We sell radio-controlled toys and assemble them on our own benches, next to our own moulding presses and electronics line.
We need a camera quadcopter with propeller guards for beginners who fly indoors or outside in calm air.

1. Volume: 50,000 a year. Use one screwdriver bit throughout, and as few different spare parts as the rotors' directions allow.
2. Size ready to fly: at most 400 x 400 x 120 mm. With guards and legs off, it packs at most 75 mm high.
3. Mass ready to fly, battery included: at most 125 g.
4. Flight: 6 minutes from one 3.7 V rechargeable pack at a mean 13 W. With a full pack, lift is at least 1.4 times the weight. Rotors turn at no more than 6,500 rpm in flight.
5. The owner changes the pack by hand, without tools. It charges outside the aircraft on our USB lead, which has a two-way BT2.0 connector.
6. Camera: live video to a phone, 640 x 480 at 30 frames a second. It is aimed by hand from level to at least 40 degrees down, and stays where it is set.
7. Standing on the floor, everything under the belly clears it by at least 25 mm.
8. Control by our 2.4 GHz handset at 60 m, with altitude hold.
9. Drifting against a flat wall at 0.5 m/s must not bring the blades to the wall or damage anything.
10. Guards and legs go on by hand, and come off again under a firm pull.
11. If a propeller is held fast, all drives stop by themselves within one second, without damage.
12. The pilot can tell nose from tail by lights seen from below.
13. Use in dry air at 5 to 35 °C.

# The design

**What six minutes allow**

1. *Power budget.* I plan on 110 g, which is 1.08 N, or 0.27 N per rotor in hover. A 380 mAh cell at 3.7 V holds 1.4 Wh and weighs 11 g. At 13 W it lasts 1.4/13 x 60 = 6.5 minutes, so mass decides nearly everything else.

2. *Large, slow propellers.* For a given lift, ideal power is inversely proportional to diameter. A 55 mm propeller straight on a small motor would need 125/55 = 2.3 times the power, about 30 W, and fly for 3 minutes. I choose 125 mm propellers. They need an estimated 3.3 mN m at 5,000 rpm in hover.

3. *One gear stage.* A 7 x 20 mm coreless motor gives 0.75 mN m continuously, too little to turn that propeller directly. Ten teeth driving 55 give 5.5 : 1. At 90 per cent efficiency the motor then needs 3.3/(5.5 x 0.9) = 0.67 mN m. At 6,500 rpm the rotor needs 3.3 x 1.3² = 5.6 mN m, against 1.2 x 5.5 x 0.9 = 5.9 available at peak. Lift grows by the same 1.3² = 1.7; I expect 1.6 after losses.

**Where the rotors stand**

4. *Layout.* Each shaft stands 85 mm from both middle lines. The discs' inner edges lie 22.5 mm from the middle line, level with the sides of the 46 mm wide hull, so little downwash hits it. Neighbouring tips stay 45 mm apart. Diagonal rotors turn the same way and neighbours opposite ways, so the torques cancel. This takes two propeller hands and, as the board switches each motor in one direction only, two motor versions. Everything else in the drives is common.

5. *Hollow shells as the frame.* A frame of 1.6 mm circuit-board laminate needs four arms of about 100 x 12 mm. That is 7.7 cm³, or 15 g, all of the margin to 125 g, and the gears would still need covers. Two polypropylene shells, 0.7 mm thick below and 0.8 mm above, carry the load, hide the leads and cover the gears. ABS is 16 per cent denser. Ribs of each shell reach behind the other's rim, so thin edges cannot slip past each other.

**Keeping gears in mesh inside a soft shell**

6. *One nylon carrier per drive.* It holds the motor and both shaft bushes, so the 13 mm gear centres depend on one moulding, not on the shells. The bushes' middles are 18.9 mm apart. The tooth force is 1.2 mN m / 2 mm = 0.6 N, a light load for oiled bronze.

7. *Shaft.* It is 1.96 mm stainless steel, with its upper end stepped down to 1.7 mm. The knurl there rises to 1.85 mm and passes the 2 mm bushes without touching them. In flight the gear's hub bears the lift on the lower bush.

**Walls, floors and fingers**

8. *Partial guards.* A full ring, 66 mm in radius, needs some 290 mm more rail per corner; at 5.5 mm² that is 1.4 g. With 5.6 g more, hover power rises by 8 per cent and flight drops to 6.0 minutes with the cell run flat. Each guard is so far a rail on two struts outside its rotor. Against a flat wall the guards' end balls touch at 179.5 mm from the middle line and the blades reach 147.5 mm, which leaves 32 mm.

9. *Guard strength.* 0.11 kg at 0.5 m/s carries 14 mJ, or 7 mJ for each of two guards. With an estimated give of 23 mm per newton, the force is √(2 x 7/23) = 0.8 N and the ball moves 18 mm. The rail beside its strut sees 0.8 x 23.5/1.1 = 17 MPa in bending, against about 30 MPa at yield.

10. *Skids.* Two loops 108 mm apart hold the seam 63 mm above the floor. Skids and guards have split, barbed ends with sloped backs, so they push in and pull out. A flat on each skid peg and one wider guard tongue prevent wrong fitting.

**Eight amperes in a toy**

11. *Supply.* Hover draws 13/3.7 = 3.5 A. Full throttle draws 4 x 1.8 + 0.4 = 7.6 A. The pack gives 25 x 0.38 = 9.5 A and the BT2.0 connector carries 9 A. The slide switch is rated at 0.5 A, so it feeds only electronics, lights and camera; with it off, the motor transistors are held off.

12. *Held propeller.* A blocked motor would draw 5.3 A. The processor reads a shunt for each motor, limits it to 2 A, and stops all four after 0.3 s in that state.

13. *Flight board.* It measures 39 x 48 mm and stands on four silicone grommets, because the motors turn at 27,500 to 36,000 rpm (460 to 600 Hz). I estimate that it rings at 300 Hz. A barometer under foam serves altitude hold.

14. *Leads.* Each arm holds two motor wires and two light wires, pinched in slotted ribs below the seam so that closing the shells cannot trap them. Both battery connectors come out through the tail door with the cell.

15. *Lights.* White lights under the front arms and behind the nose grille, and red ones under the rear arms, show the heading except from straight below.

**A camera that holds its aim**

16. The head turns on two trunnions. A rubber ring on each is squeezed from 1 to 0.8 mm and supplies the friction. Two lugs stop it at level and at about 44 degrees down. The case hangs on four rigid hooks that slide 2.4 mm forward over the belly, and a sprung tooth keeps it there. Vents cool its 0.9 W video module.

**Making**

- Seventeen different injection mouldings: at this volume moulds suit the thin walls and built-in clips. Undercuts such as the camera hooks have windows beneath them, so the moulds need no slides there.
- PP: shells, propellers, guards, skids. Nylon: carriers, main gears, hub adapters. Acetal: pinions. ABS: camera and door. Polycarbonate: lenses and grille.
- Shells are gated at the pods, which leaves the canopy free of scars.
- Bushes are sintered bronze; shafts are cut from wire, necked and knurled.
- Circuit boards are etched and populated; foam pads are cut from strip.
- Bought: motors, cell, video module, lens unit, aerials, switch, connectors, grommets, rubber rings, pull tab and 38 thread-forming 1.4 x 5 mm screws.

**Assembly and service**

1. Build and test four drives, both boards, the camera and the door.
2. Lay lenses, light boards and grille in the lower shell; screw in drives and boards.
3. Plug in the leads and press them into their clips.
4. Place the door and upper shell; drive 17 screws from below.
5. Slide on the camera and plug it in; screw on each propeller, matching hand to diagonal.
6. The owner pushes on skids and guards and slides in the cell. One screw frees a propeller.

**Check against the brief**

1. One driver bit, common parts: met; all 38 screws share one cross recess, and only motors and propellers come in two hands. Volume: not shown; cavities and cycle times for 200,000 each of carriers, gears and guards a year must be set against your presses' hours.
2. Size: met, 359 x 359 x 105 mm against 400 x 400 x 120. Packed height: met, 66 mm against 75, from the propeller hubs to the hanging aerial.
3. Mass: to be tested; the budget is 110 g, and closed rings add at least 5.6 g.
4. Six minutes at 13 W: missed with closed rings, which take hover to 13 x 1.08 = 14 W; to be tested as drawn, where it uses 92 per cent of the cell's rated energy. Lift and rotor speed: to be tested.
5. Pack change: met, a finger frees the door's latch and both connectors come out with the cell. Charging connector: met, a two-way BT2.0.
6. Video: to be tested; the lens unit is rated for it, but no frame rate is given for the Wi-Fi module. Tilt: met, 44 degrees against 40. Holding its aim: to be tested.
7. Floor clearance: met, 31 mm against 25, at the hanging aerial.
8. Radio reach and altitude hold: to be tested.
9. Wall contact: to be tested, and again with closed rings; with the present rails I expect 14 mm between blades and wall at full give.
10. Guards and legs by hand: to be tested; a closed ring must also slip on round the propeller.
11. Held propeller: missed at low throttle; otherwise 0.3 s intended, to be tested. The shunts are good to only about 15 per cent. Below 2/5.3 = 38 per cent duty a held motor never reaches the limit, so the current that trips the stop must fall with the duty.
12. Lights: met at a slant; missed from straight below, where a skid leg hides most of each arm's 4.6 mm wide lens. Lenses and legs must be moved apart.
13. Temperature: to be tested, in flight and on the ground. Left on in still air, the video module may run some 64 °C above the room; at 35 °C that is 99 °C, too hot for its electronics and the ABS case. So the processor must cut the module's supply, through a transistor (not in the model yet) in the camera's return wire, when the motors have stood still for one minute; starting them must switch it on again. The picture returns only once the module has restarted and the phone has rejoined its Wi-Fi, so the pilot must wait for it before take-off. In that minute 0.9 W gives 54 J, which warms the 1.6 g module, at about 0.8 J/g K, by at most 54/(1.6 x 0.8) = 42 °C, from 35 to 77 °C. After a flight it starts warmer, so a test at 35 °C has to confirm the minute.

One further weak spot stays open: a harder knock bends the guards or pulls them out. You have yet to tell me what speed above 0.5 m/s they must withstand.

Nor can I accept another: the need for propeller guards that suit beginners is missed. Each side also has a 185 mm opening between guards, and the rails' middles lie just below the blade tips, so a post or shelf edge can reach a propeller, and so can a child's fingers or face. Each guard must become a closed ring level with the blade tips, wide or stiff enough that a wall cannot press it into them: a radius of 66 mm leaves 3.5 mm, and the present guards give 18. As the rings' weight lifts hover to at least 14 W, propellers, gearing and cell have to be worked out again for six minutes at 13 W within 125 g.

I have not yet drawn the rings, the reworked drives and cell, or the changes to lights, motor stop and camera supply into the model that follows, and I will not release it until all are in.

design.py (build123d, millimetres) builds the pieces and their assembly, and ends with product, the parts list, where each made piece names the folder of its shop programs. Its other words: bodies: what moves as one, the first standing still; joins: how the copies of a body hold; joints: a tree, each at 0 in the pose drawn; after: joints that move first; holds_by: the pair that keeps a setting, or hand, or load; flexible: thin and springy; stops: copies that meet at the end of a range; couples: gears, screws, belts and cables; cables: drawn only; order: each copy with the way it comes from, and how far; show: about six seconds of the product at work; limbs: a latch, tab or flap that bends as part of its piece; yearly: how many are made in a year; spec: the ratings, loads, sizes and flows of such a product; turn: leaves its place by turning; drives: what moves each axis; balances: it walks, flies, swims or balances. Part 1 of 3:

FILE: design.py
"""Toy camera quadcopter with propeller guards: four geared brushed drives in a two-part moulded shell."""
import math
from bisect import bisect
from functools import cache

from build123d import *


# ---- Airframe. The nose points to -y; heights count from the seam between the shells.
SEAM = 63  # above the floor
ROTOR = 85  # from the centre to each rotor shaft, in x and in y
WALL, UPPER_WALL = 0.7, 0.8  # polypropylene, as thin as the moulds fill
DRAFT = 2  # outer walls
RIB, RIB_DRAFT, SHUT_OFF = 0.7, 0.6, 3.2
PLAY = 0.25  # of a slip fit between two mouldings
CORNERS = {"front left": (-1, -1), "front right": (1, -1), "rear right": (1, 1), "rear left": (-1, 1)}

# ---- Hull
HULL_HALF, HULL_END = 23, 56  # half width and half length
NOSE_R, NOSE_CORNER, TAIL_CORNER = 60, 9.5, 8
CANOPY_TOP, CANOPY_R = 18.4, 230
BROW_Z, BROW_ANGLE = 9.5, 35  # chamfer round the canopy
WAIST_HALF, WAIST_R = 7.8, 66
FIN_HALF, FIN_START, FIN_BACK, FIN_END, FIN_TOP, FIN_R = 12.7, 14, 46, 53.5, 17.5, 110  # raised tail
SCOOP_HALF, SCOOP_END, FIN_FOOT, FIN_LEAN = 3.7, 2.4, 7.9, 7
BELLY, BELLY_FLAT, BELLY_SIDE = 15.8, 13.5, 11.4  # depth, half width of the flat, depth of the side wall
CHIN_Z, CHIN_ANGLE, CHIN_R = 3.4, 32, 22
FLOOR = WALL - BELLY
GRILLE_W, GRILLE_LOW, GRILLE_HIGH, GRILLE_R = 35, -1.8, 7.5, 3.4
BREATHER, BREATHER_D = (16.5, -24), 1.1

# ---- Wings: each runs from a front pod through the waist to a rear pod.
# Rows: y; x of the inner edge, the crest and the outer edge; their heights above the seam; their depths below it.
WING = [
    (0, 1.5, 11.5, 28, 16, 17.1, 4.2, 12, 14, 3.6),
    (15, 2.5, 14.5, 30, 15.4, 16.6, 4, 12, 14, 3.5),
    (26, 5.5, 19.5, 35, 14, 15.9, 3.8, 11, 13.8, 3.4),
    (35, 12, 26, 41.5, 11.6, 14.7, 3.6, 8.4, 13, 3.3),
    (44, 23.2, 36.5, 50.5, 8.4, 12.1, 3.5, 5.1, 10.4, 3.2),
    (52, 34, 46.5, 60, 5.8, 9.1, 3.4, 3.6, 7.3, 3.1),
    (61, 45.5, 57.5, 70, 4.2, 6.8, 3.3, 3, 5.3, 3),
    (72, 59, 71, 83, 3.5, 6.1, 3.3, 3, 4.9, 3),
    (85, 74, 85, 96.5, 3.3, 5.9, 3.3, 3, 4.8, 3),
]
WING_STATIONS = 25

# ---- Seam: ribs of each shell reach in turn behind the other's wall, so that the rims cannot slip
# For each shell: y of the ribs on the wings' outer and inner edges, and the angle of the one in the tail's corner
LOWER_RIBS, UPPER_RIBS = ((7, 21, 46, 65), (60, 77), 22), ((0, 14, 33, 58), (50, 70), 52)
RIM_RIB, RIM_LAP, RIM_PLAY = 2.6, 1.4, 0.12

# ---- Pods. In a pod's own frame x points outward along the diagonal.
POD_R, POD_SHOULDER, CONE_R, CONE_TOP = 15.4, 6.7, 7.3, 17.8
DRUM_SIDE, DRUM_DEPTH, DRUM_FLAT_R, NAVE_R, NAVE_DEPTH = 9, 10.3, 13.2, 4.6, 11.2
POCKET_ANGLES, POCKET_IN, POCKET_FLOOR, POCKET_NARROW, POCKET_WIDE = (-120, -60, 0, 60, 120), 8.1, 7.8, 2.6, 4.6
TOWER_R, TOWER_TOP, TOWER_EDGE, ARM_BLEND = 7, 20.7, 1.4, 1.2
SLIT_W, SLIT_FLOOR, SLIT_IN, TOWER_HOLE = 1.5, 13.5, 4.4, 1.6
BULGE_R, BULGE_DEPTH = 6.4, 8.7
EAR_X, EAR_UP, EAR_DOWN, EAR_SPIGOT = 17.1, 2.9, 7, 2.5

# ---- Drive
MODULE, PINION_TEETH, GEAR_TEETH, SHIFT, BACKLASH = 0.4, 10, 55, 0.35, 0.12
RATIO = GEAR_TEETH / PINION_TEETH
CENTRES = MODULE * (PINION_TEETH + GEAR_TEETH) / 2
GEAR_LOW, GEAR_W, GEAR_WEB, GEAR_RIM_R, GEAR_HUB_D, GEAR_HUB_LOW = -7.3, 2.1, 0.8, 9.4, 4.4, -8.8
PINION_LOW, PINION_W = -7.5, 2.9
MOTOR_D, MOTOR_L, MOTOR_SHAFT, MOTOR_OUT, MOTOR_Z = 7, 20, 1, 4.3, -3.2  # size 0720 coreless motor
SHAFT_D, SHAFT_L, SHAFT_SEAT, KNURL_L = 1.96, 33, 1.9, 4
NECK_D, NECK_L, NECK_CONE = 1.7, 4.5, 0.3  # the upper end is stepped down: its knurl rises to 1.85 and passes the bushes
BUSH_BORE, BUSH_SEAT, BUSH_L, BUSH_PROUD, END_PLAY, BUSH_RIBS = 2, 5, 2, 0.2, 0.2, 12
PRESS, BITE = 0.03, 0.09  # interference in plastic: of a plain seat, and on the crests of ribs
DECK_R, DECK_LOW, DECK_TOP = 14.35, -3.9, -3.1
MAST_D, MAST_TOP, MAST_BORE, MAST_STOP = 6.8, 16.6, 4.1, 14.9
SOCKET_D, SOCKET_TOP, SOCKET_GRIP, PINION_WAY = 9, 5.5, 3, 5.5
MOTOR_BITE = 0.18  # on the crests of the socket's ribs, which must still grip when the nylon is damp and warm
COLLAR_BORE, LEDGE_R, KEY_R, LEAD_IN = 7, 12, 13.2, 0.3
DECK_SCREW_R, DECK_SCREW_ANGLES = 13.15, (135, 225)  # on each side of the motor
ADAPTER_D, ADAPTER_FLATS, ADAPTER_TOP, FLATS_L = 4, 3.2, 30.7, 5
ADAPTER_LOW = MAST_TOP + BUSH_PROUD + END_PLAY
VENT_R, VENT_W, VENT_ARC = 8.8, 3.4, 44  # in the drum's floor

# ---- Screws: thread-forming 1.4 x 5, one thread throughout
SCREW_D, SCREW_L, SCREW_PITCH, SCREW_HEAD, SCREW_HEAD_H, WASHER_HEAD = 1.4, 5, 0.5, 2.7, 1.16, 4.4
PILOT, CLEAR, WELL, BOSS, TUBE = 1.1, 1.6, 3.1, 3.2, 5
SPIGOT, SEAT = 1, 1  # a boss enters its tube so far; the floor under it
SPIGOT_D, SPIGOT_SEAT, SCREW_WAY = 2.95, 3.35, 1.8  # the play takes up the shells' unequal shrinkage
ROOT_SCREW, CHIN_SCREW = (27.5, 41.5), (0, -49.5)
RISE = 2.4  # these five tubes rise above the seam, so that a pin can core their bosses to the skin
ARM_SCREW, ARM_SCREW_SIDE, ARM_ANGLE = (57.7, 61), 4.8, 39
ARM_RIB = (66, 67.3)

# ---- Wire clips: slotted ribs that pinch each pair of wires below the seam
MOTOR_WIRE, LIGHT_WIRE, POWER_WIRE, PINCH = 0.7, 0.6, 1.3, 0.1
CLIP_DEPTH, MID_CLIP, ROOT_CLIPS, WIRE_FORK = 2.2, -0.8, (33, 36), 5.9
POWER_CLIP, POWER_CLIP_DEPTH = (-15.5, 36), 4

# ---- Lights: a lens in each arm's keel, and a board behind the grille
LIGHT_AT, LENS_L, LENS_W, LENS_DEPTH, LENS_SLOPE, LENS_SEAT, LENS_T = (43.6, 49.6), 12, 4.6, 4.2, 13, -4.4, 1.15
LIGHT_L, LIGHT_W, LIGHT_PIN, LIGHT_HOLE, LIGHT_LEAD, LIGHT_STAY = 18, 6.4, 7.3, 1.4, (-4.8, 2), (3, 1)
LIGHT_PIN_D = LIGHT_HOLE + BITE  # the board is pressed on, and holds the lens down
ARM_SLITS, ARM_SLIT_SIDE, ARM_SLIT_L = (-5.6, -2.4, 0.8), 5.3, 3
NOSE_LIGHT = (0, -44.8, 2.8)
GRILLE_RIBS, GRILLE_PITCH, GRILLE_FLANGE, GRILLE_STAY = 14, 2.1, 1.25, (12, -52.1)
GRILLE_STEPS = ((1.2, 0.75), (2, GRILLE_FLANGE))  # border and depth of the frame's two steps

# ---- Boards
PCB = 0.8
BOARD_W, BOARD_L, BOARD_Y = 39, 48, 7
BOARD_HOLES = [(-14.2, -20), (14.2, -20), (15.7, 20), (-15.7, 20)]  # closer in front, so that it fits one way only
DAMPER_D, DAMPER_WAIST, DAMPER_BORE, DAMPER_H, DAMPER_SQUEEZE = 5.4, 3.8, 2.9, 2, 0.3  # a silicone grommet; H of each flange
BAROMETER, FOAM, FOAM_CORNER = (0.8, 8.5), (6, 6, 3), 1
AERIAL_PAD, WHIP_D, WHIP_UP, WHIP_OUT = (7, -21), 0.6, 8, 24  # a quarter-wave wire
SIDE_W, SIDE_L, SIDE_AT, SIDE_HOLES = 9, 32, (16.8, 6, -9.6), (-2.6, 13.2)  # switch board; its parts face the belly
SWITCH_Y, SWITCH, KNOB, KNOB_L, SWITCH_TRAVEL = -10.2, (3.7, 8.5, 3.5), 2, 7, 2
CAMERA_SOCKET_Y, LINK_PADS_Y, LINK_PITCH = 3.2, 8.6, 1.8
# Connectors: ways, pitch, length, width and height of the socket
PH2, PICO2, PICO3, PICO4, POWER = (2, 2, 5.9, 4.5, 6), (2, 1.25, 4.25, 3.2, 4.2), (3, 1.25, 5.5, 3.2, 4.2), (4, 1.25, 6.75, 3.2, 4.2), (2, 2, 6, 3.6, 7.5)
PLUG_OUT, POWER_OUT = 2.2, 6.5  # how far a plug stands out of its socket
MOTOR_SOCKET, LIGHT_SOCKET, NOSE_SOCKET, LINK_SOCKET = (16, 13.7), (16.6, 7), (-7, -20.9), (16.6, 0)
POWER_PADS, POWER_PITCH = (0, 21), 3

# ---- Battery, bay and door
CELL, CELL_Y, CELL_SWELL = (20.5, 42, 8), 29, 0.5  # pouch cell 802040 as a pack with its protection board, 41 to 43 long
PAIR_Y, CELL_LEAD = 43.5, (2, 48.6)  # the mated battery plugs lie across the cell; where its lead leaves it
PULL_TAB, PULL_TAB_T, PULL_TAB_GRIP, PULL_TAB_BEND = (8, 14), 0.1, 25, 2  # width and height of its free end
DOOR_PAD, DOOR_PAD_X = (6, 7, 5), 7.4
BAY_Z, BAY_HALF, BAY_END, FLARE_L, FLARE = FLOOR + 0.3, 10.6, 44, 4, 1.5  # walls and lips open out by FLARE toward the door
LIPS, LIP_L, LIP_IN = (15, 35), 6, 7.8
DOOR_LEFT, DOOR_RIGHT, HINGE, HINGE_PIN, KNUCKLE, DOOR_T, DOOR_OPEN = -14.9, 16, (-12.2, 53.6), 1.8, 3.8, 1.8, 109
LATCH_T, LATCH_BARB, BARB_H, JAMB_Y, LATCH_LIP, LATCH_BEND = 1.5, 0.9, 12, 54.3, 1.2, 9
LATCH = [(11.9, 55), (11.55, 47.2), (12.35, 46.2), (13.35, 46.2), (14.15, 47.2), (15.05, 54), (15.05, 60.5)]  # a hairpin, from its root to the finger tab

# ---- Camera. Its origin lies on the tilt axis, in the plane where the case is split.
CAMERA_AT, CAMERA_TILT, TILT_MOST, TILT_STOP = (0, -35, -22), 10, 45, 3.25
CASE_HALF, CASE_FRONT, CASE_BACK, CASE_UP, CASE_DOWN, FORK_HALF, FORK_BACK = 12.5, -5.5, 40, 6.2, 5.2, 8.5, 6.3
CASE_WALL, CASE_TUBE, CASE_SCREWS = 1.05, 5.5, ((-7.3, 9.5), (7.3, 9.5), (0, 36.8))
# Four rigid hooks go up through the belly and slide forward over it; a sprung tooth in the roof keeps them there
HOOK_X, HOOK_Y, HOOK_W, HOOK_POST, HOOK_FOOT, HOOK_T, HOOK_LEDGE, HOOK_SLIDE = 8.5, (14.6, 33), 3.5, 2, 2.2, 1.1, 1.2, 2.4
DETENT_W, DETENT_TIP, DETENT_ROOT, DETENT_SLOT, TOOTH_W, TOOTH_L, TOOTH_H = 6, 19, 30, 1, 4, 2.2, 0.7
LUG_IN, LUG_OUT, FLEX_HALF = 3.3, 5.6, 2.8  # the tilt stops lie on each side of the sensor's flex
CASE_VENT_W, CASE_VENT_PITCH, WALL_VENT_H, FLOOR_VENT_L = 2, 4, 4.5, 20  # vents that cool the video module
FLOOR_VENTS, SIDE_VENTS, SIDE_VENT_Y, BACK_VENTS, BACK_VENT_X = 4, 3, 15, 2, -8  # how many, and the middle of each wall's row
LEAD_X, GROMMET, GROMMET_RIM = 6.4, (4.6, 2.2), 0.6  # where the camera's lead leaves
HEAD_R, HEAD_HALF, FACE_HALF, FACE_H, FACE_Y, BARREL_D, BARREL_END, PUPIL, TRUNNION, TRUNNION_END = 5.25, 7.7, 6.9, 7, -5.4, 8.7, -9, 3.4, 3, 10
SENSOR, LENS_D, HEAD_PIN, HEAD_PIN_D = (6, 3, 6), 5, 5, 1.2
WIFI, WIFI_Y = (22.6, 21.5), 23.15
AERIAL_X, AERIAL_R, AERIAL_FROM, AERIAL_TO, AERIAL_D = -16, 2.9, 22, 37, 3

# ---- Propeller. Rows: radius; y of the trailing and leading edge; their heights from the top of the hub.
HUB_TOP, HUB_LOW, HUB_D, HUB_RECESS, HUB_EDGE = 33.6, 17.3, 6.4, 1.7, 0.4
BLADE = [
    (0, -3.7, 3.7, -0.9, -0.9),
    (5, -5.2, 4.1, -3.5, -0.6),
    (10, -8.6, 4.8, -6.5, -0.5),
    (15, -11.6, 4.9, -8.5, -0.5),
    (22, -11.8, 4.3, -7.8, -0.5),
    (36, -10.7, 3, -5.6, -0.5),
    (50, -9.2, 1.6, -3.5, -0.5),
    (65, -7.5, 0.1, -1.6, -0.5),
]
PROP_R, TIP_SWEEP, BLADE_STEP = 62.5, 8, 2.5
BLADE_T, BLADE_EDGE, CAMBER = 1, 0.65, 0.05  # blunt edges, so that the mould fills
BLADE_ANGLE = {"front left": -28, "front right": 48, "rear right": -33, "rear left": 42}

# ---- Guard, in the pod's frame
STRUT_W, STRUT_H, STRUT_Y, STRUT_ANGLE, STRUT_Z = 3, 3, 8, 24.2, -1.55
TONGUE_TIP, CATCH_X, BARB, PRONG, FORK_SLIT, FORK_ROOT, TONGUE_POST = -1, 1.6, 0.65, 1.2, 1, 8, 4.6  # solid where it passes the wall
TONGUE_KEY = 0.8  # one tongue is so much wider, so that the guard does not go in upside down
KNEE_R, KNEE_BEND, RAIL_R, RAIL_T = 81.3, 5, 92.8, 1.7
# Rows: angle from the diagonal, height of the rail's middle, its depth.
RAIL = [(0, 27.4, 4.4), (12, 27.2, 4.3), (24, 27.8, 3.9), (30, 30.4, 3.3), (35, 35.3, 2.7), (37.6, 39, 2.1), (39.2, 40.2, 1.5)]
BALL_ANGLE, BALL_Z, BALL_D = 39.4, 40.2, 3.6

# ---- Skid: its loop seen from the side (y, z); it splays from SKID_X out to SKID_TRACK
SKID_X, SKID_Y, SKID_TOP, SKID_TRACK, SKID_SPLAY = 27.5, 27, -14.4, 54.3, 20.5
SKID_W, SKID_T = 4.1, 3.4
FLANGE_D, SKID_SEAT, SKID_SOCKET = 9, -13.7, 6.2
PEG_D, PEG_L, PEG_BARB, PEG_SLIT, PEG_SOLID = 4.1, 9, 0.35, 1, 3.7  # as strong as the leg
PEG_FLAT, PEG_FLAT_L = 0.6, 4  # on the inboard side, so that the skid does not go in turned round
SKID_LOW = SKID_T / 2 - SEAM
SKID_LOOP = [(29.5, -20), (37.5, -26), (46.5, -31.5), (53.5, -38), (57.5, -46), (57, -54), (51.5, -59.8)]
SKID_RUNNER = 42  # half length of the straight


# ---------------------------------------------------------------- helpers
def tan(degrees):
    return math.tan(math.radians(degrees))


def polar(r, degrees):
    return r * math.cos(math.radians(degrees)), r * math.sin(math.radians(degrees))


def between(rows, at):
    """The row at `at`, on smooth curves through the rows that never overshoot them."""
    k = min(max(bisect([r[0] for r in rows], at) - 1, 0), len(rows) - 2)
    rate = lambda i, c: (rows[i + 1][c] - rows[i][c]) / (rows[i + 1][0] - rows[i][0])

    def slope(i, c):
        p, q = rate(max(i - 1, 0), c), rate(min(i, len(rows) - 2), c)
        return 2 * p * q / (p + q) if p * q > 0 else 0

    a, b = rows[k], rows[k + 1]
    h = b[0] - a[0]
    t = (at - a[0]) / h
    return [(1 + 2 * t) * (1 - t) ** 2 * a[c] + t * (1 - t) ** 2 * h * slope(k, c) + t * t * (3 - 2 * t) * b[c] + t * t * (t - 1) * h * slope(k + 1, c) for c in range(1, len(a))]


def inset(points, by):
    """A polyline moved to its left."""
    normals = [Vector(a[1] - b[1], b[0] - a[0]).normalized() for a, b in zip(points, points[1:])]
    mitres = [(m + n) / (1 + m.dot(n)) for m, n in zip(normals[:1] + normals, normals + normals[-1:])]
    return [(p[0] + by * m.X, p[1] + by * m.Y) for p, m in zip(points, mitres)]


def turned(profile, x=0, y=0):
    """A body of revolution about an upright axis, from (radius, z) points that the axis closes."""
    with BuildPart() as body:
        with BuildSketch(Plane.XZ):
            with BuildLine():
                Polyline((0, profile[0][1]), *profile, (0, profile[-1][1]), close=True)
            make_face()
        revolve(axis=Axis.Z)
    return body.part.moved(Location((x, y, 0)))


def post(x, y, d, tip, root, draft=RIB_DRAFT):
    """A round boss or pin, d across at its tip and growing toward its root."""
    return turned([(d / 2, tip), (d / 2 + abs(root - tip) * tan(draft), root)], x, y)


def web(x0, x1, y0, y1, tip, root, draft=RIB_DRAFT):
    """A rib or block with these sizes at its tip, growing toward its root."""
    grow = 2 * abs(root - tip) * tan(draft)
    with BuildPart() as body:
        with BuildSketch(Plane.XY.offset(root)):
            with Locations(((x0 + x1) / 2, (y0 + y1) / 2)):
                Rectangle(abs(x1 - x0) + grow, abs(y1 - y0) + grow)
        extrude(amount=tip - root, taper=draft)
    return body.part


def block(x0, x1, y0, y1, z0, z1):
    return Solid.make_box(abs(x1 - x0), abs(y1 - y0), abs(z1 - z0), Plane((min(x0, x1), min(y0, y1), min(z0, z1))))


def rod(d, start, end):
    way = Vector(end) - Vector(start)
    return Solid.make_cylinder(d / 2, way.length, Plane(start, z_dir=way))


def diagonal(corner):
    sx, sy = CORNERS[corner]
    return math.degrees(math.atan2(sy, sx))


def pod_place(corner):
    sx, sy = CORNERS[corner]
    return Location((sx * ROTOR, sy * ROTOR, 0), diagonal(corner))


def at_pods(*shapes):
    return [shape.moved(pod_place(corner)) for corner in CORNERS for shape in shapes]


def fourfold(x, y):
    return [(sx * x, sy * y) for sx, sy in CORNERS.values()]


def both_sides(*shapes):
    return [*shapes, *[shape.mirror(Plane.YZ) for shape in shapes]]


def all_quarters(*shapes):
    return both_sides(*shapes, *[shape.mirror(Plane.XZ) for shape in shapes])


def prism(plane, corners, half):
    """An outline drawn on the plane, `half` thick to each side."""
    with BuildPart() as body:
        with BuildSketch(plane):
            Polygon(*corners, align=None)
        extrude(amount=half, both=True)
    return body.part


# ---------------------------------------------------------------- the skin; with `wall`, the same shape that much further in
def wing_row(y):
    return between([(-r[0], *r[1:]) for r in WING[:0:-1]] + WING, y)


def wing_height(x, y, side):
    """How far the wing's crown (side 1) or keel (-1) lies from the seam."""
    inner, crest, outer, *heights = wing_row(y)
    h_in, h_crest, h_out = heights[:3] if side > 0 else heights[3:]
    edge, h_edge = (inner, h_in) if x < crest else (outer, h_out)
    return h_crest - (h_crest - h_edge) * ((x - crest) / (edge - crest)) ** 2


def wing_section(y, side, wall):
    step, past = 0.2, 2 * wall
    row, before, after = wing_row(y), wing_row(y - step), wing_row(y + step)

    def height(x):
        along_x = (wing_height(x + step, y, side) - wing_height(x - step, y, side)) / (2 * step)
        along_y = (wing_height(x, y + step, side) - wing_height(x, y - step, side)) / (2 * step)
        return wing_height(x, y, side) - wall * math.hypot(1, along_x, along_y)

    def flank(k, way, z):
        return row[k] + way * (wall + z * tan(DRAFT)) * math.hypot(1, (after[k] - before[k]) / (2 * step))

    x0, x1 = flank(0, 1, height(flank(0, 1, 0))), flank(2, -1, height(flank(2, -1, 0)))
    crown = [Vector(x := x0 + (x1 - x0) * k / 6, y, side * height(x)) for k in range(7)]
    foot0, foot1 = Vector(flank(0, 1, -past), y, -side * past), Vector(flank(2, -1, -past), y, -side * past)
    return Wire([Edge.make_line(foot0, crown[0]), Edge.make_spline(crown, parameters=list(range(7))), Edge.make_line(crown[-1], foot1), Edge.make_line(foot1, foot0)])


def wings(side, wall):
    end = WING[-1][0] - wall
    right = Solid.make_loft([wing_section(end * (2 * k / (WING_STATIONS - 1) - 1), side, wall) for k in range(WING_STATIONS)])
    return [right, right.mirror(Plane.YZ)]


def hull_plan(by):
    """The hull's outline at the seam, moved in by `by`: a bowed nose and a square tail."""
    half, end = HULL_HALF - by, HULL_END - by
    nose_y = NOSE_R - HULL_END - math.sqrt((NOSE_R - by) ** 2 - half**2)
    with BuildSketch() as plan:
        with BuildLine():
            ThreePointArc((-half, nose_y), (0, -end), (half, nose_y))
            Polyline((half, nose_y), (half, end), (-half, end), (-half, nose_y))
        make_face()
        fillet([v for v in plan.vertices() if v.Y < 0], NOSE_CORNER - by)
        fillet([v for v in plan.vertices() if abs(v.Y - end) < 0.01], TAIL_CORNER - by)
    return plan.sketch


def canopy(wall):
    """A waisted dome with a chamfered brow."""
    past, brow = 2 * wall, BROW_Z - wall * tan((BROW_ANGLE + DRAFT) / 2)
    waist = lambda z: WAIST_R + wall + (z - CANOPY_TOP) * tan(DRAFT)
    with BuildPart() as body:
        extrude(hull_plan(wall - past * tan(DRAFT)).moved(Location((0, 0, -past))), amount=brow + past, dir=(0, 0, 1), taper=DRAFT)
        extrude(body.faces().sort_by(Axis.Z)[-1], amount=CANOPY_TOP + 0.3 - wall - brow, taper=BROW_ANGLE)
        with Locations((0, 0, CANOPY_TOP - CANOPY_R)):
            Sphere(CANOPY_R - wall, rotation=(90, 0, 0), mode=Mode.INTERSECT)
        for sx in (-1, 1):
            add(turned([(waist(-5), -5), (waist(25), 25)], sx * (WAIST_HALF + WAIST_R)).rotate(Axis((sx * (WAIST_HALF + WAIST_R), 0, 0), (0, 0, 1)), 90), mode=Mode.SUBTRACT)
    return body.part


def tail_fin(wall):
    """Two ramps and a bridge, which leave three scoops on the canopy's tail."""
    base, flare = 8 - wall, FIN_HALF - 2.4
    right = [(0, FIN_BACK), (SCOOP_END, FIN_BACK), (SCOOP_HALF, FIN_BACK - 12), (SCOOP_HALF, FIN_START), (FIN_FOOT, FIN_START), (FIN_FOOT + 0.6, 34), (flare, FIN_BACK - 1), (FIN_HALF, FIN_BACK), (FIN_HALF, FIN_END), (0, FIN_END)]
    right = inset(right, wall - (FIN_TOP - base - 3) * tan(FIN_LEAN))[1:-1]
    with BuildPart() as body:
        with BuildSketch(Plane.XY.offset(base)):
            with BuildLine():
                Polyline(*right, *[(-x, y) for x, y in right[::-1]], close=True)
            make_face()
        extrude(amount=FIN_TOP + 0.2 - wall - base, dir=(0, 0, 1), taper=FIN_LEAN)
        with Locations((0, FIN_BACK, FIN_TOP - FIN_R)):
            Cylinder(FIN_R - wall, 2 * FIN_END, rotation=(91, 0, 0), mode=Mode.INTERSECT)
    return body.part


def belly(wall):
    """A flat floor with rounded bilges, which rises to the nose as a chin."""
    past, reach = 2 * wall, HULL_END + 4
    knee = (BELLY - CHIN_Z) / tan(CHIN_ANGLE) - HULL_END
    side = inset([(-reach, (reach - HULL_END) * tan(CHIN_ANGLE) - CHIN_Z), (knee, -BELLY), (reach, -BELLY)], wall)
    bilge = ((HULL_HALF - BELLY_FLAT) ** 2 + (BELLY - BELLY_SIDE) ** 2) / (2 * (BELLY - BELLY_SIDE))
    with BuildPart() as body:
        with BuildSketch(Plane.YZ) as profile:
            with BuildLine():
                Polyline(*side, (reach, 5), (side[0][0], 5), close=True)
            make_face()
            fillet(profile.vertices().group_by(Axis.Y)[0].sort_by(Axis.X)[0], CHIN_R - wall)
        extrude(amount=HULL_HALF + 5, both=True)
        with BuildSketch(Plane.XZ):
            with Locations((0, bilge - BELLY + 15)):
                RectangleRounded(2 * (BELLY_FLAT + bilge - wall), 2 * (bilge - wall) + 30, bilge - wall)
        extrude(amount=reach + 5, both=True, mode=Mode.INTERSECT)
        extrude(hull_plan(wall - past * tan(DRAFT)).moved(Location((0, 0, past))), amount=BELLY + past + 1, dir=(0, 0, -1), taper=DRAFT, mode=Mode.INTERSECT)
    return body.part


def pod_cap(wall):
    """Drum, pocketed cone and motor tower of the upper shell."""
    lean = lambda r, z: (r - z * tan(DRAFT), z)
    cone = inset([lean(POD_R, -2 * wall), lean(POD_R, POD_SHOULDER), (CONE_R, CONE_TOP), (1, CONE_TOP)], wall)[:-1]
    with BuildPart() as tower:
        add(turned(inset([lean(TOWER_R, 1 - wall), lean(TOWER_R, TOWER_TOP), (1, TOWER_TOP)], wall)[:-1], -CENTRES))
        fillet(tower.edges().sort_by(Axis.Z)[-1], TOWER_EDGE - wall)
    with BuildPart() as pocket:
        with BuildSketch(Plane.XY.offset(CONE_TOP + 1)):
            grow = wall + (CONE_TOP + 1 - POCKET_FLOOR + wall) * tan(1)
            with Locations((POCKET_IN + POCKET_NARROW / 2, 0)):
                Circle(POCKET_NARROW / 2 + grow)
            mouth = [(POCKET_IN + POCKET_NARROW / 2, POCKET_NARROW / 2 + grow), (POD_R + 1, POCKET_WIDE / 2 + grow)]
            Polygon(*[(x, -y) for x, y in mouth], *mouth[::-1], align=None)
        extrude(amount=POCKET_FLOOR - wall - CONE_TOP - 1, taper=1)
    with BuildPart() as body:
        add(turned(cone).rotate(Axis.Z, 30))
        add([pocket.part.rotate(Axis.Z, angle) for angle in POCKET_ANGLES], mode=Mode.SUBTRACT)
        add(tower.part)
    return body.part


def pod_drum(wall):
    """The gear drum of the lower shell, with a bulge for the pinion."""
    lean = lambda r, z: (r + z * tan(DRAFT), z)
    drum = inset([(1, -NAVE_DEPTH), (NAVE_R - 0.8, -NAVE_DEPTH), (NAVE_R, -DRUM_DEPTH), (DRUM_FLAT_R, -DRUM_DEPTH), lean(POD_R, -DRUM_SIDE), lean(POD_R, 2 * wall)], wall)[1:]
    bulge = inset([(1, -BULGE_DEPTH), lean(BULGE_R, -BULGE_DEPTH), lean(BULGE_R, wall - 1)], wall)[1:]
    with BuildPart() as body:
        add(turned(drum).rotate(Axis.Z, 60))
        add(turned(bulge, -CENTRES))
    return body.part


@cache
def upper_body(wall=0):
    with BuildPart() as body:
        add(canopy(wall))
        add(tail_fin(wall))
        add(wings(1, wall))
        add(at_pods(pod_cap(wall)))
        if not wall:
            fillet([edge for edge in body.edges(Select.NEW) if edge.center().Z > 1 and edge.length > 2 * ARM_BLEND], ARM_BLEND)
    return body.part


@cache
def lower_body(wall=0):
    with BuildPart() as body:
        add(belly(wall))
        add(wings(-1, wall))
        add(at_pods(pod_drum(wall)))
        if not wall:
            fillet([edge for edge in body.edges(Select.NEW) if edge.center().Z < -1 and edge.length > 2 * ARM_BLEND], ARM_BLEND)
    return body.part


# ---------------------------------------------------------------- propeller, guard and skid
def blade_line(x, beyond=0):
    """Five points across the blade's mean line at x, from -y to +y. The hand that turns anticlockwise."""
    y0, y1, z0, z1 = between(BLADE, min(abs(x), BLADE[-1][0]))
    bow = CAMBER * (y1 - y0) * min(abs(x) / BLADE[3][0], 1)
    spread = beyond / (y1 - y0)
    points = [(y0 + (y1 - y0) * t, z0 + (z1 - z0) * t + 4 * bow * t * (1 - t)) for t in (-spread, 0.25, 0.5, 0.75, 1 + spread)]
    return points if x >= 0 else [(-y, z) for y, z in points[::-1]]


def blade_section(x):
    line = blade_line(x)
    steep = math.hypot(1, (line[-1][1] - line[0][1]) / (line[-1][0] - line[0][0]))
    thick = (BLADE_EDGE, 0.92 * BLADE_T, BLADE_T, 0.92 * BLADE_T, BLADE_EDGE)
    top, under = ([Vector(x, y, z + way * t * steep / 2) for (y, z), t in zip(line, thick)] for way in (1, -1))
    spline = lambda points: Edge.make_spline(points, parameters=list(range(5)))
    return Wire([spline(top), Edge.make_line(top[-1], under[-1]), spline(under[::-1]), Edge.make_line(under[0], top[0])])


def blades():
    return Solid.make_loft([blade_section(x) for x in blade_stations(BLADE[-1][0])])


def blade_stations(reach):
    count = round(reach / BLADE_STEP)
    return [k * BLADE_STEP for k in range(-count, count + 1)]


def rail_row(angle):
    return between([(-r[0], *r[1:]) for r in RAIL[:0:-1]] + RAIL, angle)


def guard_rail():
    sections = []
    for k in range(-16, 17):
        angle = RAIL[-1][0] * k / 16
        z, depth = rail_row(angle)
        thick = min(RAIL_T, 0.5 * depth + 0.6)
        plane = Plane((*polar(RAIL_R, angle), z), x_dir=(*polar(1, angle), 0), z_dir=(*polar(1, angle - 90), 0))
        sections.append(Wire([Edge.make_ellipse(thick / 2, depth / 2, plane)]))
    return Solid.make_loft(sections)


def strut_line():
    """Root, knee and top of the strut on the +y side."""
    return Vector(POD_R - 2, STRUT_Y, STRUT_Z), Vector(*polar(KNEE_R, STRUT_ANGLE), STRUT_Z), Vector(*polar(RAIL_R - 0.9, STRUT_ANGLE), rail_row(STRUT_ANGLE)[0])


def guard_strut():
    """A cranked strut with bowed flanks, and the forked tongue that plugs into the pod."""
    root, knee, top = strut_line()
    way = (knee - root).normalized()
    top = knee + way * (top - knee).dot(way) + Vector(0, 0, top.Z - knee.Z)
    w, h, side = STRUT_W / 2 - 0.05, STRUT_H / 2 - 0.05, STRUT_Y + STRUT_W / 2
    middle = [(TONGUE_TIP, STRUT_Y), (root.X, root.Y), (root.X + 2 * way.X, root.Y + 2 * way.Y)]
    barb = [(CATCH_X, side), (CATCH_X - 0.3, side + BARB), (CATCH_X - 0.75, side + BARB), (TONGUE_TIP, side - 0.1)]  # its back stands at 65 degrees, so a firm pull frees it
    with BuildPart() as body:
        with BuildLine() as path:
            FilletPolyline(root + way, knee, top, radius=KNEE_BEND)
        with BuildSketch(Plane(root + way, x_dir=way.cross(Vector(0, 0, 1)), z_dir=way)):
            with BuildLine():
                for s in (1, -1):
                    ThreePointArc((s * (w - 0.25), -s * h), (s * w, 0), (s * (w - 0.25), s * h))
                    Line((s * (w - 0.25), s * h), (-s * (w - 0.25), s * h))
            make_face()
        sweep(path=path.wire())
        with BuildSketch(Plane.XY.offset(STRUT_Z)):
            Polygon(*inset(middle, -STRUT_W / 2), *inset(middle, STRUT_W / 2)[:0:-1], *barb, align=None)
            with Locations((TONGUE_TIP, side - PRONG - FORK_SLIT / 2)):
                SlotOverall(2 * (FORK_ROOT - TONGUE_TIP), FORK_SLIT, mode=Mode.SUBTRACT)
        extrude(amount=STRUT_H / 2, both=True)
    return body.part


def skid_x(z):
    return SKID_TRACK - (SKID_TRACK - SKID_X) * math.exp(-((max(SKID_TOP - 0.6 - z, 0) / SKID_SPLAY) ** 1.75))


def skid_loop():
    """An oval bar, bent to a loop and splayed outward. Each oval lies along x, the way its mould opens."""
    leg = Edge.make_spline([(0, SKID_Y, SKID_TOP), *[(0, y, z) for y, z in SKID_LOOP], (0, SKID_RUNNER, SKID_LOW)], tangents=[(0, 0, -1), (0, -1, 0)], scale=False)
    steps = 22
    pitch = round(SKID_RUNNER / (leg.length / steps))
    half = [(leg @ 0, Vector(0, 0, -1))] + [(leg @ (k / steps), leg % (k / steps)) for k in range(1, steps + 1)] + [(Vector(0, SKID_RUNNER * (1 - k / pitch), SKID_LOW), Vector(0, -1, 0)) for k in range(1, pitch + 1)]
    path = half + [(Vector(0, -p.Y, p.Z), Vector(0, t.Y, -t.Z)) for p, t in half[-2::-1]]
    sections = []
    for p, t in path:
        across = Vector(0, t.Z, -t.Y) * (SKID_T / 2)
        splay = (skid_x(p.Z + 0.5) - skid_x(p.Z - 0.5)) * t.Z
        oval = [polar(1, 45 * k + 90) for k in range(8)]
        ring = [Vector(skid_x((q := p + across * u).Z) + v * SKID_W / 2 * math.hypot(1, splay), q.Y, q.Z) for u, v in oval]
        sections.append(Wire([Edge.make_spline(ring, periodic=True, parameters=list(range(9)))]))
    return Solid.make_loft(sections)


def make_propeller_a():
    """Turns anticlockwise seen from above. The origin is the top of its hub."""
    low, seat = HUB_LOW - HUB_TOP, ADAPTER_TOP - HUB_TOP
    with BuildPart() as propeller:
        add(turned([(HUB_D / 2 + low * tan(RIB_DRAFT), low), (HUB_D / 2, 0)]).rotate(Axis.Z, 90))
        fillet(propeller.edges().sort_by(Axis.Z)[-1], HUB_EDGE)
        add(blades())
        for angle in (0, 180):  # the tips are swept back from the leading edge
            with BuildSketch(Plane.XY.rotated((0, 0, angle))):
                with BuildLine():
                    tip = ThreePointArc((PROP_R, 1.5), (PROP_R - 1.8, -4.2), (PROP_R - TIP_SWEEP, -9.6))
                    Polyline(tip @ 1, (PROP_R + 5, -12), (PROP_R + 5, 1.5), tip @ 0)
                make_face()
            extrude(amount=6, both=True, mode=Mode.SUBTRACT)
        add(adapter_outside(0.06, 1).moved(Location((0, 0, -HUB_TOP))), mode=Mode.SUBTRACT)
        add(post(0, 0, WELL, -HUB_RECESS, 2), mode=Mode.SUBTRACT)
        add(rod(CLEAR, (0, 0, seat - 1), (0, 0, 0)), mode=Mode.SUBTRACT)
        add(stadium(ADAPTER_D - 0.1, CLEAR + 0.2, seat + 0.5, seat - 0.5), mode=Mode.SUBTRACT)  # clears the scar of the adapter's gate
    return propeller.part


def make_propeller_b():
    with BuildPart() as propeller:
        add(make_propeller_a())
        mirror(about=Plane.XZ, mode=Mode.REPLACE)
    return propeller.part


def make_guard():
    strut, flank, root = guard_strut(), STRUT_Y - STRUT_W / 2, strut_line()[0].X
    key = [(TONGUE_TIP, flank + 0.3), (TONGUE_TIP, flank - TONGUE_KEY + LEAD_IN), (TONGUE_TIP + 1, flank - TONGUE_KEY), (root, flank - TONGUE_KEY), (root, flank + 0.3)]
    with BuildPart() as guard:
        add(guard_rail())
        add([strut, strut.mirror(Plane.XZ)])
        add(prism(Plane.XY.offset(STRUT_Z), key, STRUT_H / 2))
        with Locations(*[(*polar(RAIL_R + 0.3, s * BALL_ANGLE), BALL_Z) for s in (1, -1)]):
            Sphere(BALL_D / 2)
    return guard.part


def peg_flat(play=0.0):
    """What a skid's peg lacks on its inboard side, and its socket has."""
    return block(-PEG_D, PEG_FLAT + play - PEG_D / 2, -PEG_D, PEG_D, SKID_SEAT + PEG_L - PEG_FLAT_L - 5 * play, 0)


def make_skid():
    r, catch = (PEG_D - 0.05) / 2, SKID_SEAT + PEG_L + 0.15
    flange = [(SKID_T / 2 - 0.3, SKID_TOP - 1), (SKID_W / 2 + 0.6, SKID_TOP - 0.25), (FLANGE_D / 2, SKID_TOP - 0.1), (FLANGE_D / 2, SKID_SEAT - 0.05), (r + 0.3, SKID_SEAT), (r, SKID_SEAT + 0.3)]
    with BuildPart() as peg:  # solid at its root and split above, with two sloping barbs that spring out over the socket
        add(turned(flange + [(r, catch + 0.6)]).rotate(Axis.Z, 90))
        add([turned([(r - PEG_BARB - 0.1, catch - 0.05), (r - 0.02, catch + 0.22), (r - 0.02, catch + 0.7), (r - PEG_BARB - 0.2, catch + 1.7)], 0, s * PEG_BARB) for s in (1, -1)])
        with BuildSketch(Plane.YZ):
            with Locations((0, catch)):
                SlotOverall(2 * (catch - SKID_SEAT - PEG_SOLID), PEG_SLIT, rotation=90)
        extrude(amount=PEG_D, both=True, taper=-1, mode=Mode.SUBTRACT)
        add(peg_flat(0.05), mode=Mode.SUBTRACT)
    with BuildPart() as skid:
        add(skid_loop())
        with Locations((SKID_X, SKID_Y, 0), (SKID_X, -SKID_Y, 0)):
            add(peg.part)
    return skid.part


# ---------------------------------------------------------------- shells
def arm_place(corner, at):
    """A frame on an arm's middle line, with x outward along the arm."""
    sx, sy = CORNERS[corner]
    return Location((sx * at[0], sy * at[1], 0), ARM_ANGLE * sx * sy + (180 if sx < 0 else 0))


def on_arms(at, *shapes):
    """Shapes drawn for the rear right arm, on all four."""
    return [(shape if sx == sy else shape.mirror(Plane.XZ)).moved(arm_place(corner, at)) for corner, (sx, sy) in CORNERS.items() for shape in shapes]


def arm_screws():
    return [tuple((arm_place(corner, ARM_SCREW) * Location((0, s * ARM_SCREW_SIDE, 0))).position)[:2] for corner in CORNERS for s in (1, -1)]


def ears():
    return [tuple((pod_place(corner) * Location((EAR_X, 0, 0))).position)[:2] for corner in CORNERS]


def shell_screws():
    """x, y, the height at which boss and tube meet, and that of the skin above."""
    chin = CANOPY_TOP - CANOPY_R + math.sqrt(CANOPY_R**2 - CHIN_SCREW[1] ** 2)
    crown = lambda x, y: wing_height(abs(x), y, 1)
    return [(*CHIN_SCREW, RISE, chin), *[(x, y, RISE, crown(x, y)) for x, y in fourfold(*ROOT_SCREW)], *[(x, y, 0, crown(x, y)) for x, y in arm_screws()]]


def deck_screws():
    return [polar(DECK_SCREW_R, angle) for angle in DECK_SCREW_ANGLES]


def spigot(x, y, length=SPIGOT, d=SPIGOT_D, joint=0):
    return turned([(d / 2 - 0.3, joint - length), (d / 2, joint + 0.3 - length), (d / 2, joint)], x, y)


def pilot(x, y, mouth, end):
    return rod(PILOT, (x, y, mouth), (x, y, end))


def screw_socket(x, y, length=SPIGOT, joint=0):
    """Takes the other half's spigot, and lets the screw through."""
    floor = joint - length
    return turned([(SCREW_WAY / 2, floor - SEAT), (SCREW_WAY / 2, floor), (SPIGOT_SEAT / 2, floor), (SPIGOT_SEAT / 2, joint + 1)], x, y)


def screw_well(x, y, length=SPIGOT, joint=0):
    return post(x, y, WELL, joint - length - SEAT, -BELLY - 1)


def rim_places(outer, inner, corner):
    """Frames on the outside of the seam, with x pointing square into the shell."""
    dx, dy = polar(TAIL_CORNER, corner)
    spots = [(HULL_HALF - TAIL_CORNER + dx, HULL_END - TAIL_CORNER + dy, corner + 180)]
    for column, rows, inward in ((2, outer, 180), (0, inner, 0)):
        for y in sorted({s * row for row in rows for s in (1, -1)}):
            slope = wing_row(y + 0.5)[column] - wing_row(y - 0.5)[column]
            spots.append((wing_row(y)[column], y, inward - math.degrees(math.atan(slope))))
    return [Location((sx * x, y, 0), angle if sx > 0 else 180 - angle) for x, y, angle in spots for sx in (1, -1)]


def rim_ribs(side):
    """The ribs inside one shell's wall, and their bevelled noses, which stand past the seam. Side 1 is the upper shell."""
    start = (WALL if side > 0 else UPPER_WALL) + RIM_PLAY
    rib = web(WALL / 2, RIM_RIB, -RIB / 2, RIB / 2, 0, side * CANOPY_TOP)
    nose = prism(Plane.XZ, [(x, -side * z) for x, z in ((start, 0), (start, RIM_LAP / 2), (start + RIM_LAP / 2, RIM_LAP), (RIM_RIB, RIM_LAP), (RIM_RIB, 0))], RIB / 2)
    places = rim_places(*(UPPER_RIBS if side > 0 else LOWER_RIBS))
    return [rib.moved(place) for place in places], [nose.moved(place) for place in places]


def wire_clip(y0, y1, top, root, slots, depth=CLIP_DEPTH):
    """A rib along y with a slot at each (y, width). The slots flare at the mouth."""
    with BuildPart() as clip:
        add(web(-RIB / 2, RIB / 2, y0, y1, top, root))
        for y, width in slots:
            half = [((width - PINCH) / 2, top - depth), ((width - PINCH) / 2 + 0.03, top - 0.5), ((width - PINCH) / 2 + 0.4, top + 0.1)]
            add(prism(Plane.YZ, [(y + u, z) for u, z in half] + [(y - u, z) for u, z in half[::-1]], 1), mode=Mode.SUBTRACT)
    return clip.part


def grille_window(grow=0.0, y0=-HULL_END - 2, y1=-HULL_END + 5):
    with BuildPart() as window:
        with BuildSketch(Plane.XZ.offset(-y0)):
            with Locations((0, (GRILLE_LOW + GRILLE_HIGH) / 2)):
                RectangleRounded(GRILLE_W + 2 * grow, GRILLE_HIGH - GRILLE_LOW + 2 * grow, GRILLE_R + grow)
        extrude(amount=y0 - y1)
    return window.part


def chin_room():
    return rod(TUBE + 2, (*CHIN_SCREW, -BELLY), (*CHIN_SCREW, CANOPY_TOP))


def grille_opening():
    return grille_window() - chin_room()


def grille_notch():
    """The window's upper part, with its sides run straight down to the seam."""
    return grille_window() + block(-GRILLE_W / 2, GRILLE_W / 2, -HULL_END - 2, -HULL_END + 5, GRILLE_LOW - 1, GRILLE_HIGH - GRILLE_R) - chin_room()


def upper_vents():
    """Slits and holes in the towers, the hubs' holes and two breathers."""
    with BuildPart() as slit:
        add(web(SLIT_IN, TOWER_R + 0.6, -SLIT_W / 2, SLIT_W / 2, SLIT_FLOOR, TOWER_TOP + 1, 3))
        fillet(slit.edges().group_by(Axis.Z)[0].filter_by(Axis.X), SLIT_W / 2 - 0.1)
    slits = [slit.part.rotate(Axis.Z, angle).moved(Location((-CENTRES, 0, 0))) for angle in (90, 180, 270)]
    holes = [rod(TOWER_HOLE, (-CENTRES, 0, TOWER_TOP - 2), (-CENTRES, 0, TOWER_TOP + 1)), rod(COLLAR_BORE, (0, 0, MAST_STOP + 2 * LEAD_IN), (0, 0, CONE_TOP + 1))]
    return at_pods(*slits, *holes) + [rod(BREATHER_D, (s * BREATHER[0], BREATHER[1], 14.4), (s * BREATHER[0], BREATHER[1], CANOPY_TOP)) for s in (1, -1)]


def make_upper_shell():
    top = TOWER_TOP
    light_top, (stay_x, stay_y) = LENS_SEAT + LENS_T + PCB + 0.05, LIGHT_STAY
    ribs, noses = rim_ribs(1)
    with BuildPart() as room:
        add(upper_body(UPPER_WALL))
        # screw bosses; those of the arms are tied to the wall
        add([post(x, y, SPIGOT_D, joint, top) for x, y, joint, _ in shell_screws()] + ribs, mode=Mode.SUBTRACT)
        add(on_arms(ARM_SCREW, *[web(-RIB / 2, RIB / 2, s * ARM_SCREW_SIDE, s * (ARM_SCREW_SIDE + 4), 0.5, 9) for s in (1, -1)]), mode=Mode.SUBTRACT)
        # in each pod a collar round the carrier's mast and a post on each guard tongue
        tongue_posts = [post(TONGUE_POST, s * STRUT_Y, 2.2, 0, POCKET_FLOOR) for s in (1, -1)]
        add(at_pods(post(0, 0, COLLAR_BORE + 2 * WALL, MAST_STOP + 0.1, top), *tongue_posts), mode=Mode.SUBTRACT)
        # in each tower a rib that keeps the motor down in its mesh
        add(at_pods(web(2.2 - CENTRES, 2.2 + RIB - CENTRES, -3.5, 3.5, MOTOR_Z + MOTOR_L + 0.3, top)), mode=Mode.SUBTRACT)
        # stays for the lights and the grille, and the door's upper bearing
        add(on_arms(LIGHT_AT, web(stay_x - 1.5, stay_x + 1.5, stay_y - RIB / 2, stay_y + RIB / 2, 0, top)), mode=Mode.SUBTRACT)
        add([web(s * GRILLE_STAY[0] - RIB / 2, s * GRILLE_STAY[0] + RIB / 2, GRILLE_STAY[1], GRILLE_STAY[1] + 2.2, 5, top) for s in (1, -1)], mode=Mode.SUBTRACT)
        add(web(-RIB / 2, RIB / 2, CHIN_SCREW[1], NOSE_LIGHT[1] + 1.2, NOSE_LIGHT[2] + LIGHT_W / 2 + 0.1, top), mode=Mode.SUBTRACT)
        add(post(*HINGE, KNUCKLE, 0, top), mode=Mode.SUBTRACT)
    ear = turned([(BOSS / 2, 0), (BOSS / 2 - 0.05, EAR_UP - 0.7), (BOSS / 2 - 0.6, EAR_UP)], EAR_X)
    with BuildPart() as shell:
        add(upper_body())
        add(at_pods(ear, web(POD_R - 0.5, EAR_X, -1.2, 1.2, EAR_UP - 0.9, 0, DRAFT)))
        add(room.part, mode=Mode.SUBTRACT)
        add([spigot(x, y, joint=joint) for x, y, joint, _ in shell_screws()] + [spigot(x, y, EAR_SPIGOT) for x, y in ears()] + noses)
        add(on_arms(LIGHT_AT, block(stay_x - 1.5, stay_x + 1.5, stay_y - RIB / 2, stay_y + RIB / 2, light_top, 0)))
        add([post(x, y, PILOT + 0.05, joint - SPIGOT, skin - UPPER_WALL - 0.2, -RIB_DRAFT) for x, y, joint, skin in shell_screws()], mode=Mode.SUBTRACT)  # tapered pilots
        add([pilot(x, y, -EAR_SPIGOT, SCREW_L - EAR_SPIGOT - SEAT + 0.55) for x, y in ears()] + [rod(HINGE_PIN + PLAY, (*HINGE, 0), (*HINGE, BROW_Z))], mode=Mode.SUBTRACT)
        add(upper_vents() + [grille_notch()], mode=Mode.SUBTRACT)
        add(at_pods(turned([(COLLAR_BORE / 2 + LEAD_IN + 0.1, MAST_STOP), (COLLAR_BORE / 2, MAST_STOP + 2 * LEAD_IN)])), mode=Mode.SUBTRACT)
    return shell.part


def stadium(length, width, tip, root, draft=RIB_DRAFT):
    grow = 2 * abs(root - tip) * tan(draft)
    with BuildPart() as body:
        with BuildSketch(Plane.XY.offset(root)):
            SlotOverall(length + grow, width + grow)
        extrude(amount=tip - root, taper=draft)
    return body.part


def lens_window():
    return stadium(LENS_L, LENS_W, LENS_SEAT - 7, LENS_SEAT + 0.5, 1)


def door_opening():
    return web(DOOR_LEFT, DOOR_RIGHT, JAMB_Y - 0.8, HULL_END + 1, BAY_Z, 1, 0.5)


def lip_underside(y, beyond):
    """A lip of the bay seen from the side: level over the cell, then ramped up toward the door."""
    top, half = BAY_Z + CELL[2] + CELL_SWELL, LIP_L / 2 + beyond
    return [(y - half, top), (y, top), (y + half, top + 2 * FLARE * half / LIP_L)]

def bay_lip(y):
    under = lip_underside(y, -0.05)
    inner, outer = LIP_IN + 0.05, BAY_HALF + 0.4
    return prism(Plane.YZ.offset((inner + outer) / 2), under + [(u, z + WALL + 0.1) for u, z in under[::-1]], (outer - inner) / 2)


def lip_windows():
    """Open under each lip of the bay, so that the mould can form it."""
    top, low = BAY_Z + CELL[2] + CELL_SWELL + FLARE + 0.2, -BELLY - 1
    bay = web(-BAY_HALF - 0.03, BAY_HALF + 0.03, 0, HULL_END, top + 1, low)
    under = lambda y: prism(Plane.YZ, [(y - LIP_L, low), *lip_underside(y, LIP_L / 2), (y + LIP_L, low)], HULL_HALF)
    return both_sides(*[web(LIP_IN, BAY_HALF + 1, y - LIP_L / 2, y + LIP_L / 2, top, low, SHUT_OFF) & bay & under(y) for y in LIPS])


def lower_vents():
    """Slits in the arms and drums, and the belly's windows for switch, camera plug and camera."""
    with BuildPart() as drum_vents:
        with BuildSketch(Plane.XY.offset(-NAVE_DEPTH)):
            for angle in (45, 135, 225, 315):
                SlotArc(Edge.make_circle(VENT_R, Plane.XY, angle - VENT_ARC / 2, angle + VENT_ARC / 2), VENT_W)
        extrude(amount=NAVE_DEPTH - DRUM_SIDE + 0.5, dir=(0, 0, 1))
    slits = [block(x - 0.5, x + 0.5, s * ARM_SLIT_SIDE - ARM_SLIT_L / 2, s * ARM_SLIT_SIDE + ARM_SLIT_L / 2, -12, -1) for x in ARM_SLITS for s in (1, -1)]
    x, y = SIDE_AT[:2]
    window = lambda x0, y0, w, l: block(x0 - w / 2, x0 + w / 2, y0 - l / 2, y0 + l / 2, -BELLY - 1, FLOOR + 2)
    belly_windows = [window(x, y + SWITCH_Y, KNOB + 0.8, KNOB + SWITCH_TRAVEL + 0.8), window(x, y + CAMERA_SOCKET_Y, PICO3[3] + 0.6, PICO3[2] + 0.6)]
    length = HOOK_POST + HOOK_SLIDE + PLAY
    belly_windows += [window(s * HOOK_X, CAMERA_AT[1] + y - 0.1 + length / 2, HOOK_W + PLAY, length) for s in (1, -1) for y in HOOK_Y]
    belly_windows += [window(0, CAMERA_AT[1] + DETENT_TIP + TOOTH_L / 2, TOOTH_W + 2 * PLAY, TOOTH_L + 0.1)]
    return at_pods(*drum_vents.solids()) + on_arms(LIGHT_AT, *slits) + belly_windows + [rod(HINGE_PIN + PLAY, (*HINGE, -BELLY - 1), (*HINGE, BAY_Z + 1))]


def guard_slots():
    inner, outer = STRUT_Y - STRUT_W / 2 - 0.1, STRUT_Y + STRUT_W / 2 + BARB + 0.15
    return at_pods(*[block(POD_R - 5, POD_R + 0.5, s * (inner - key), s * outer, STRUT_Z - STRUT_H / 2 - 0.15, 1) for s, key in ((1, TONGUE_KEY), (-1, 0))])


def skid_bores():
    r = PEG_D / 2
    bore = turned([(r + 0.45, SKID_SEAT), (r + 0.08, SKID_SEAT + 0.4), (r, SKID_SEAT + PEG_L)]).rotate(Axis.Z, 90) - peg_flat()
    return all_quarters(bore.moved(Location((SKID_X, SKID_Y, 0))))


def board_posts():
    return [(x, y + BOARD_Y) for x, y in BOARD_HOLES]


def post_cores():
    """The board's posts are hollow from the belly."""
    return [post(x, y, PILOT + 0.3, -SCREW_L, -BELLY - 1) for x, y in board_posts()]


def side_posts():
    return [(SIDE_AT[0], SIDE_AT[1] + y) for y in SIDE_HOLES]
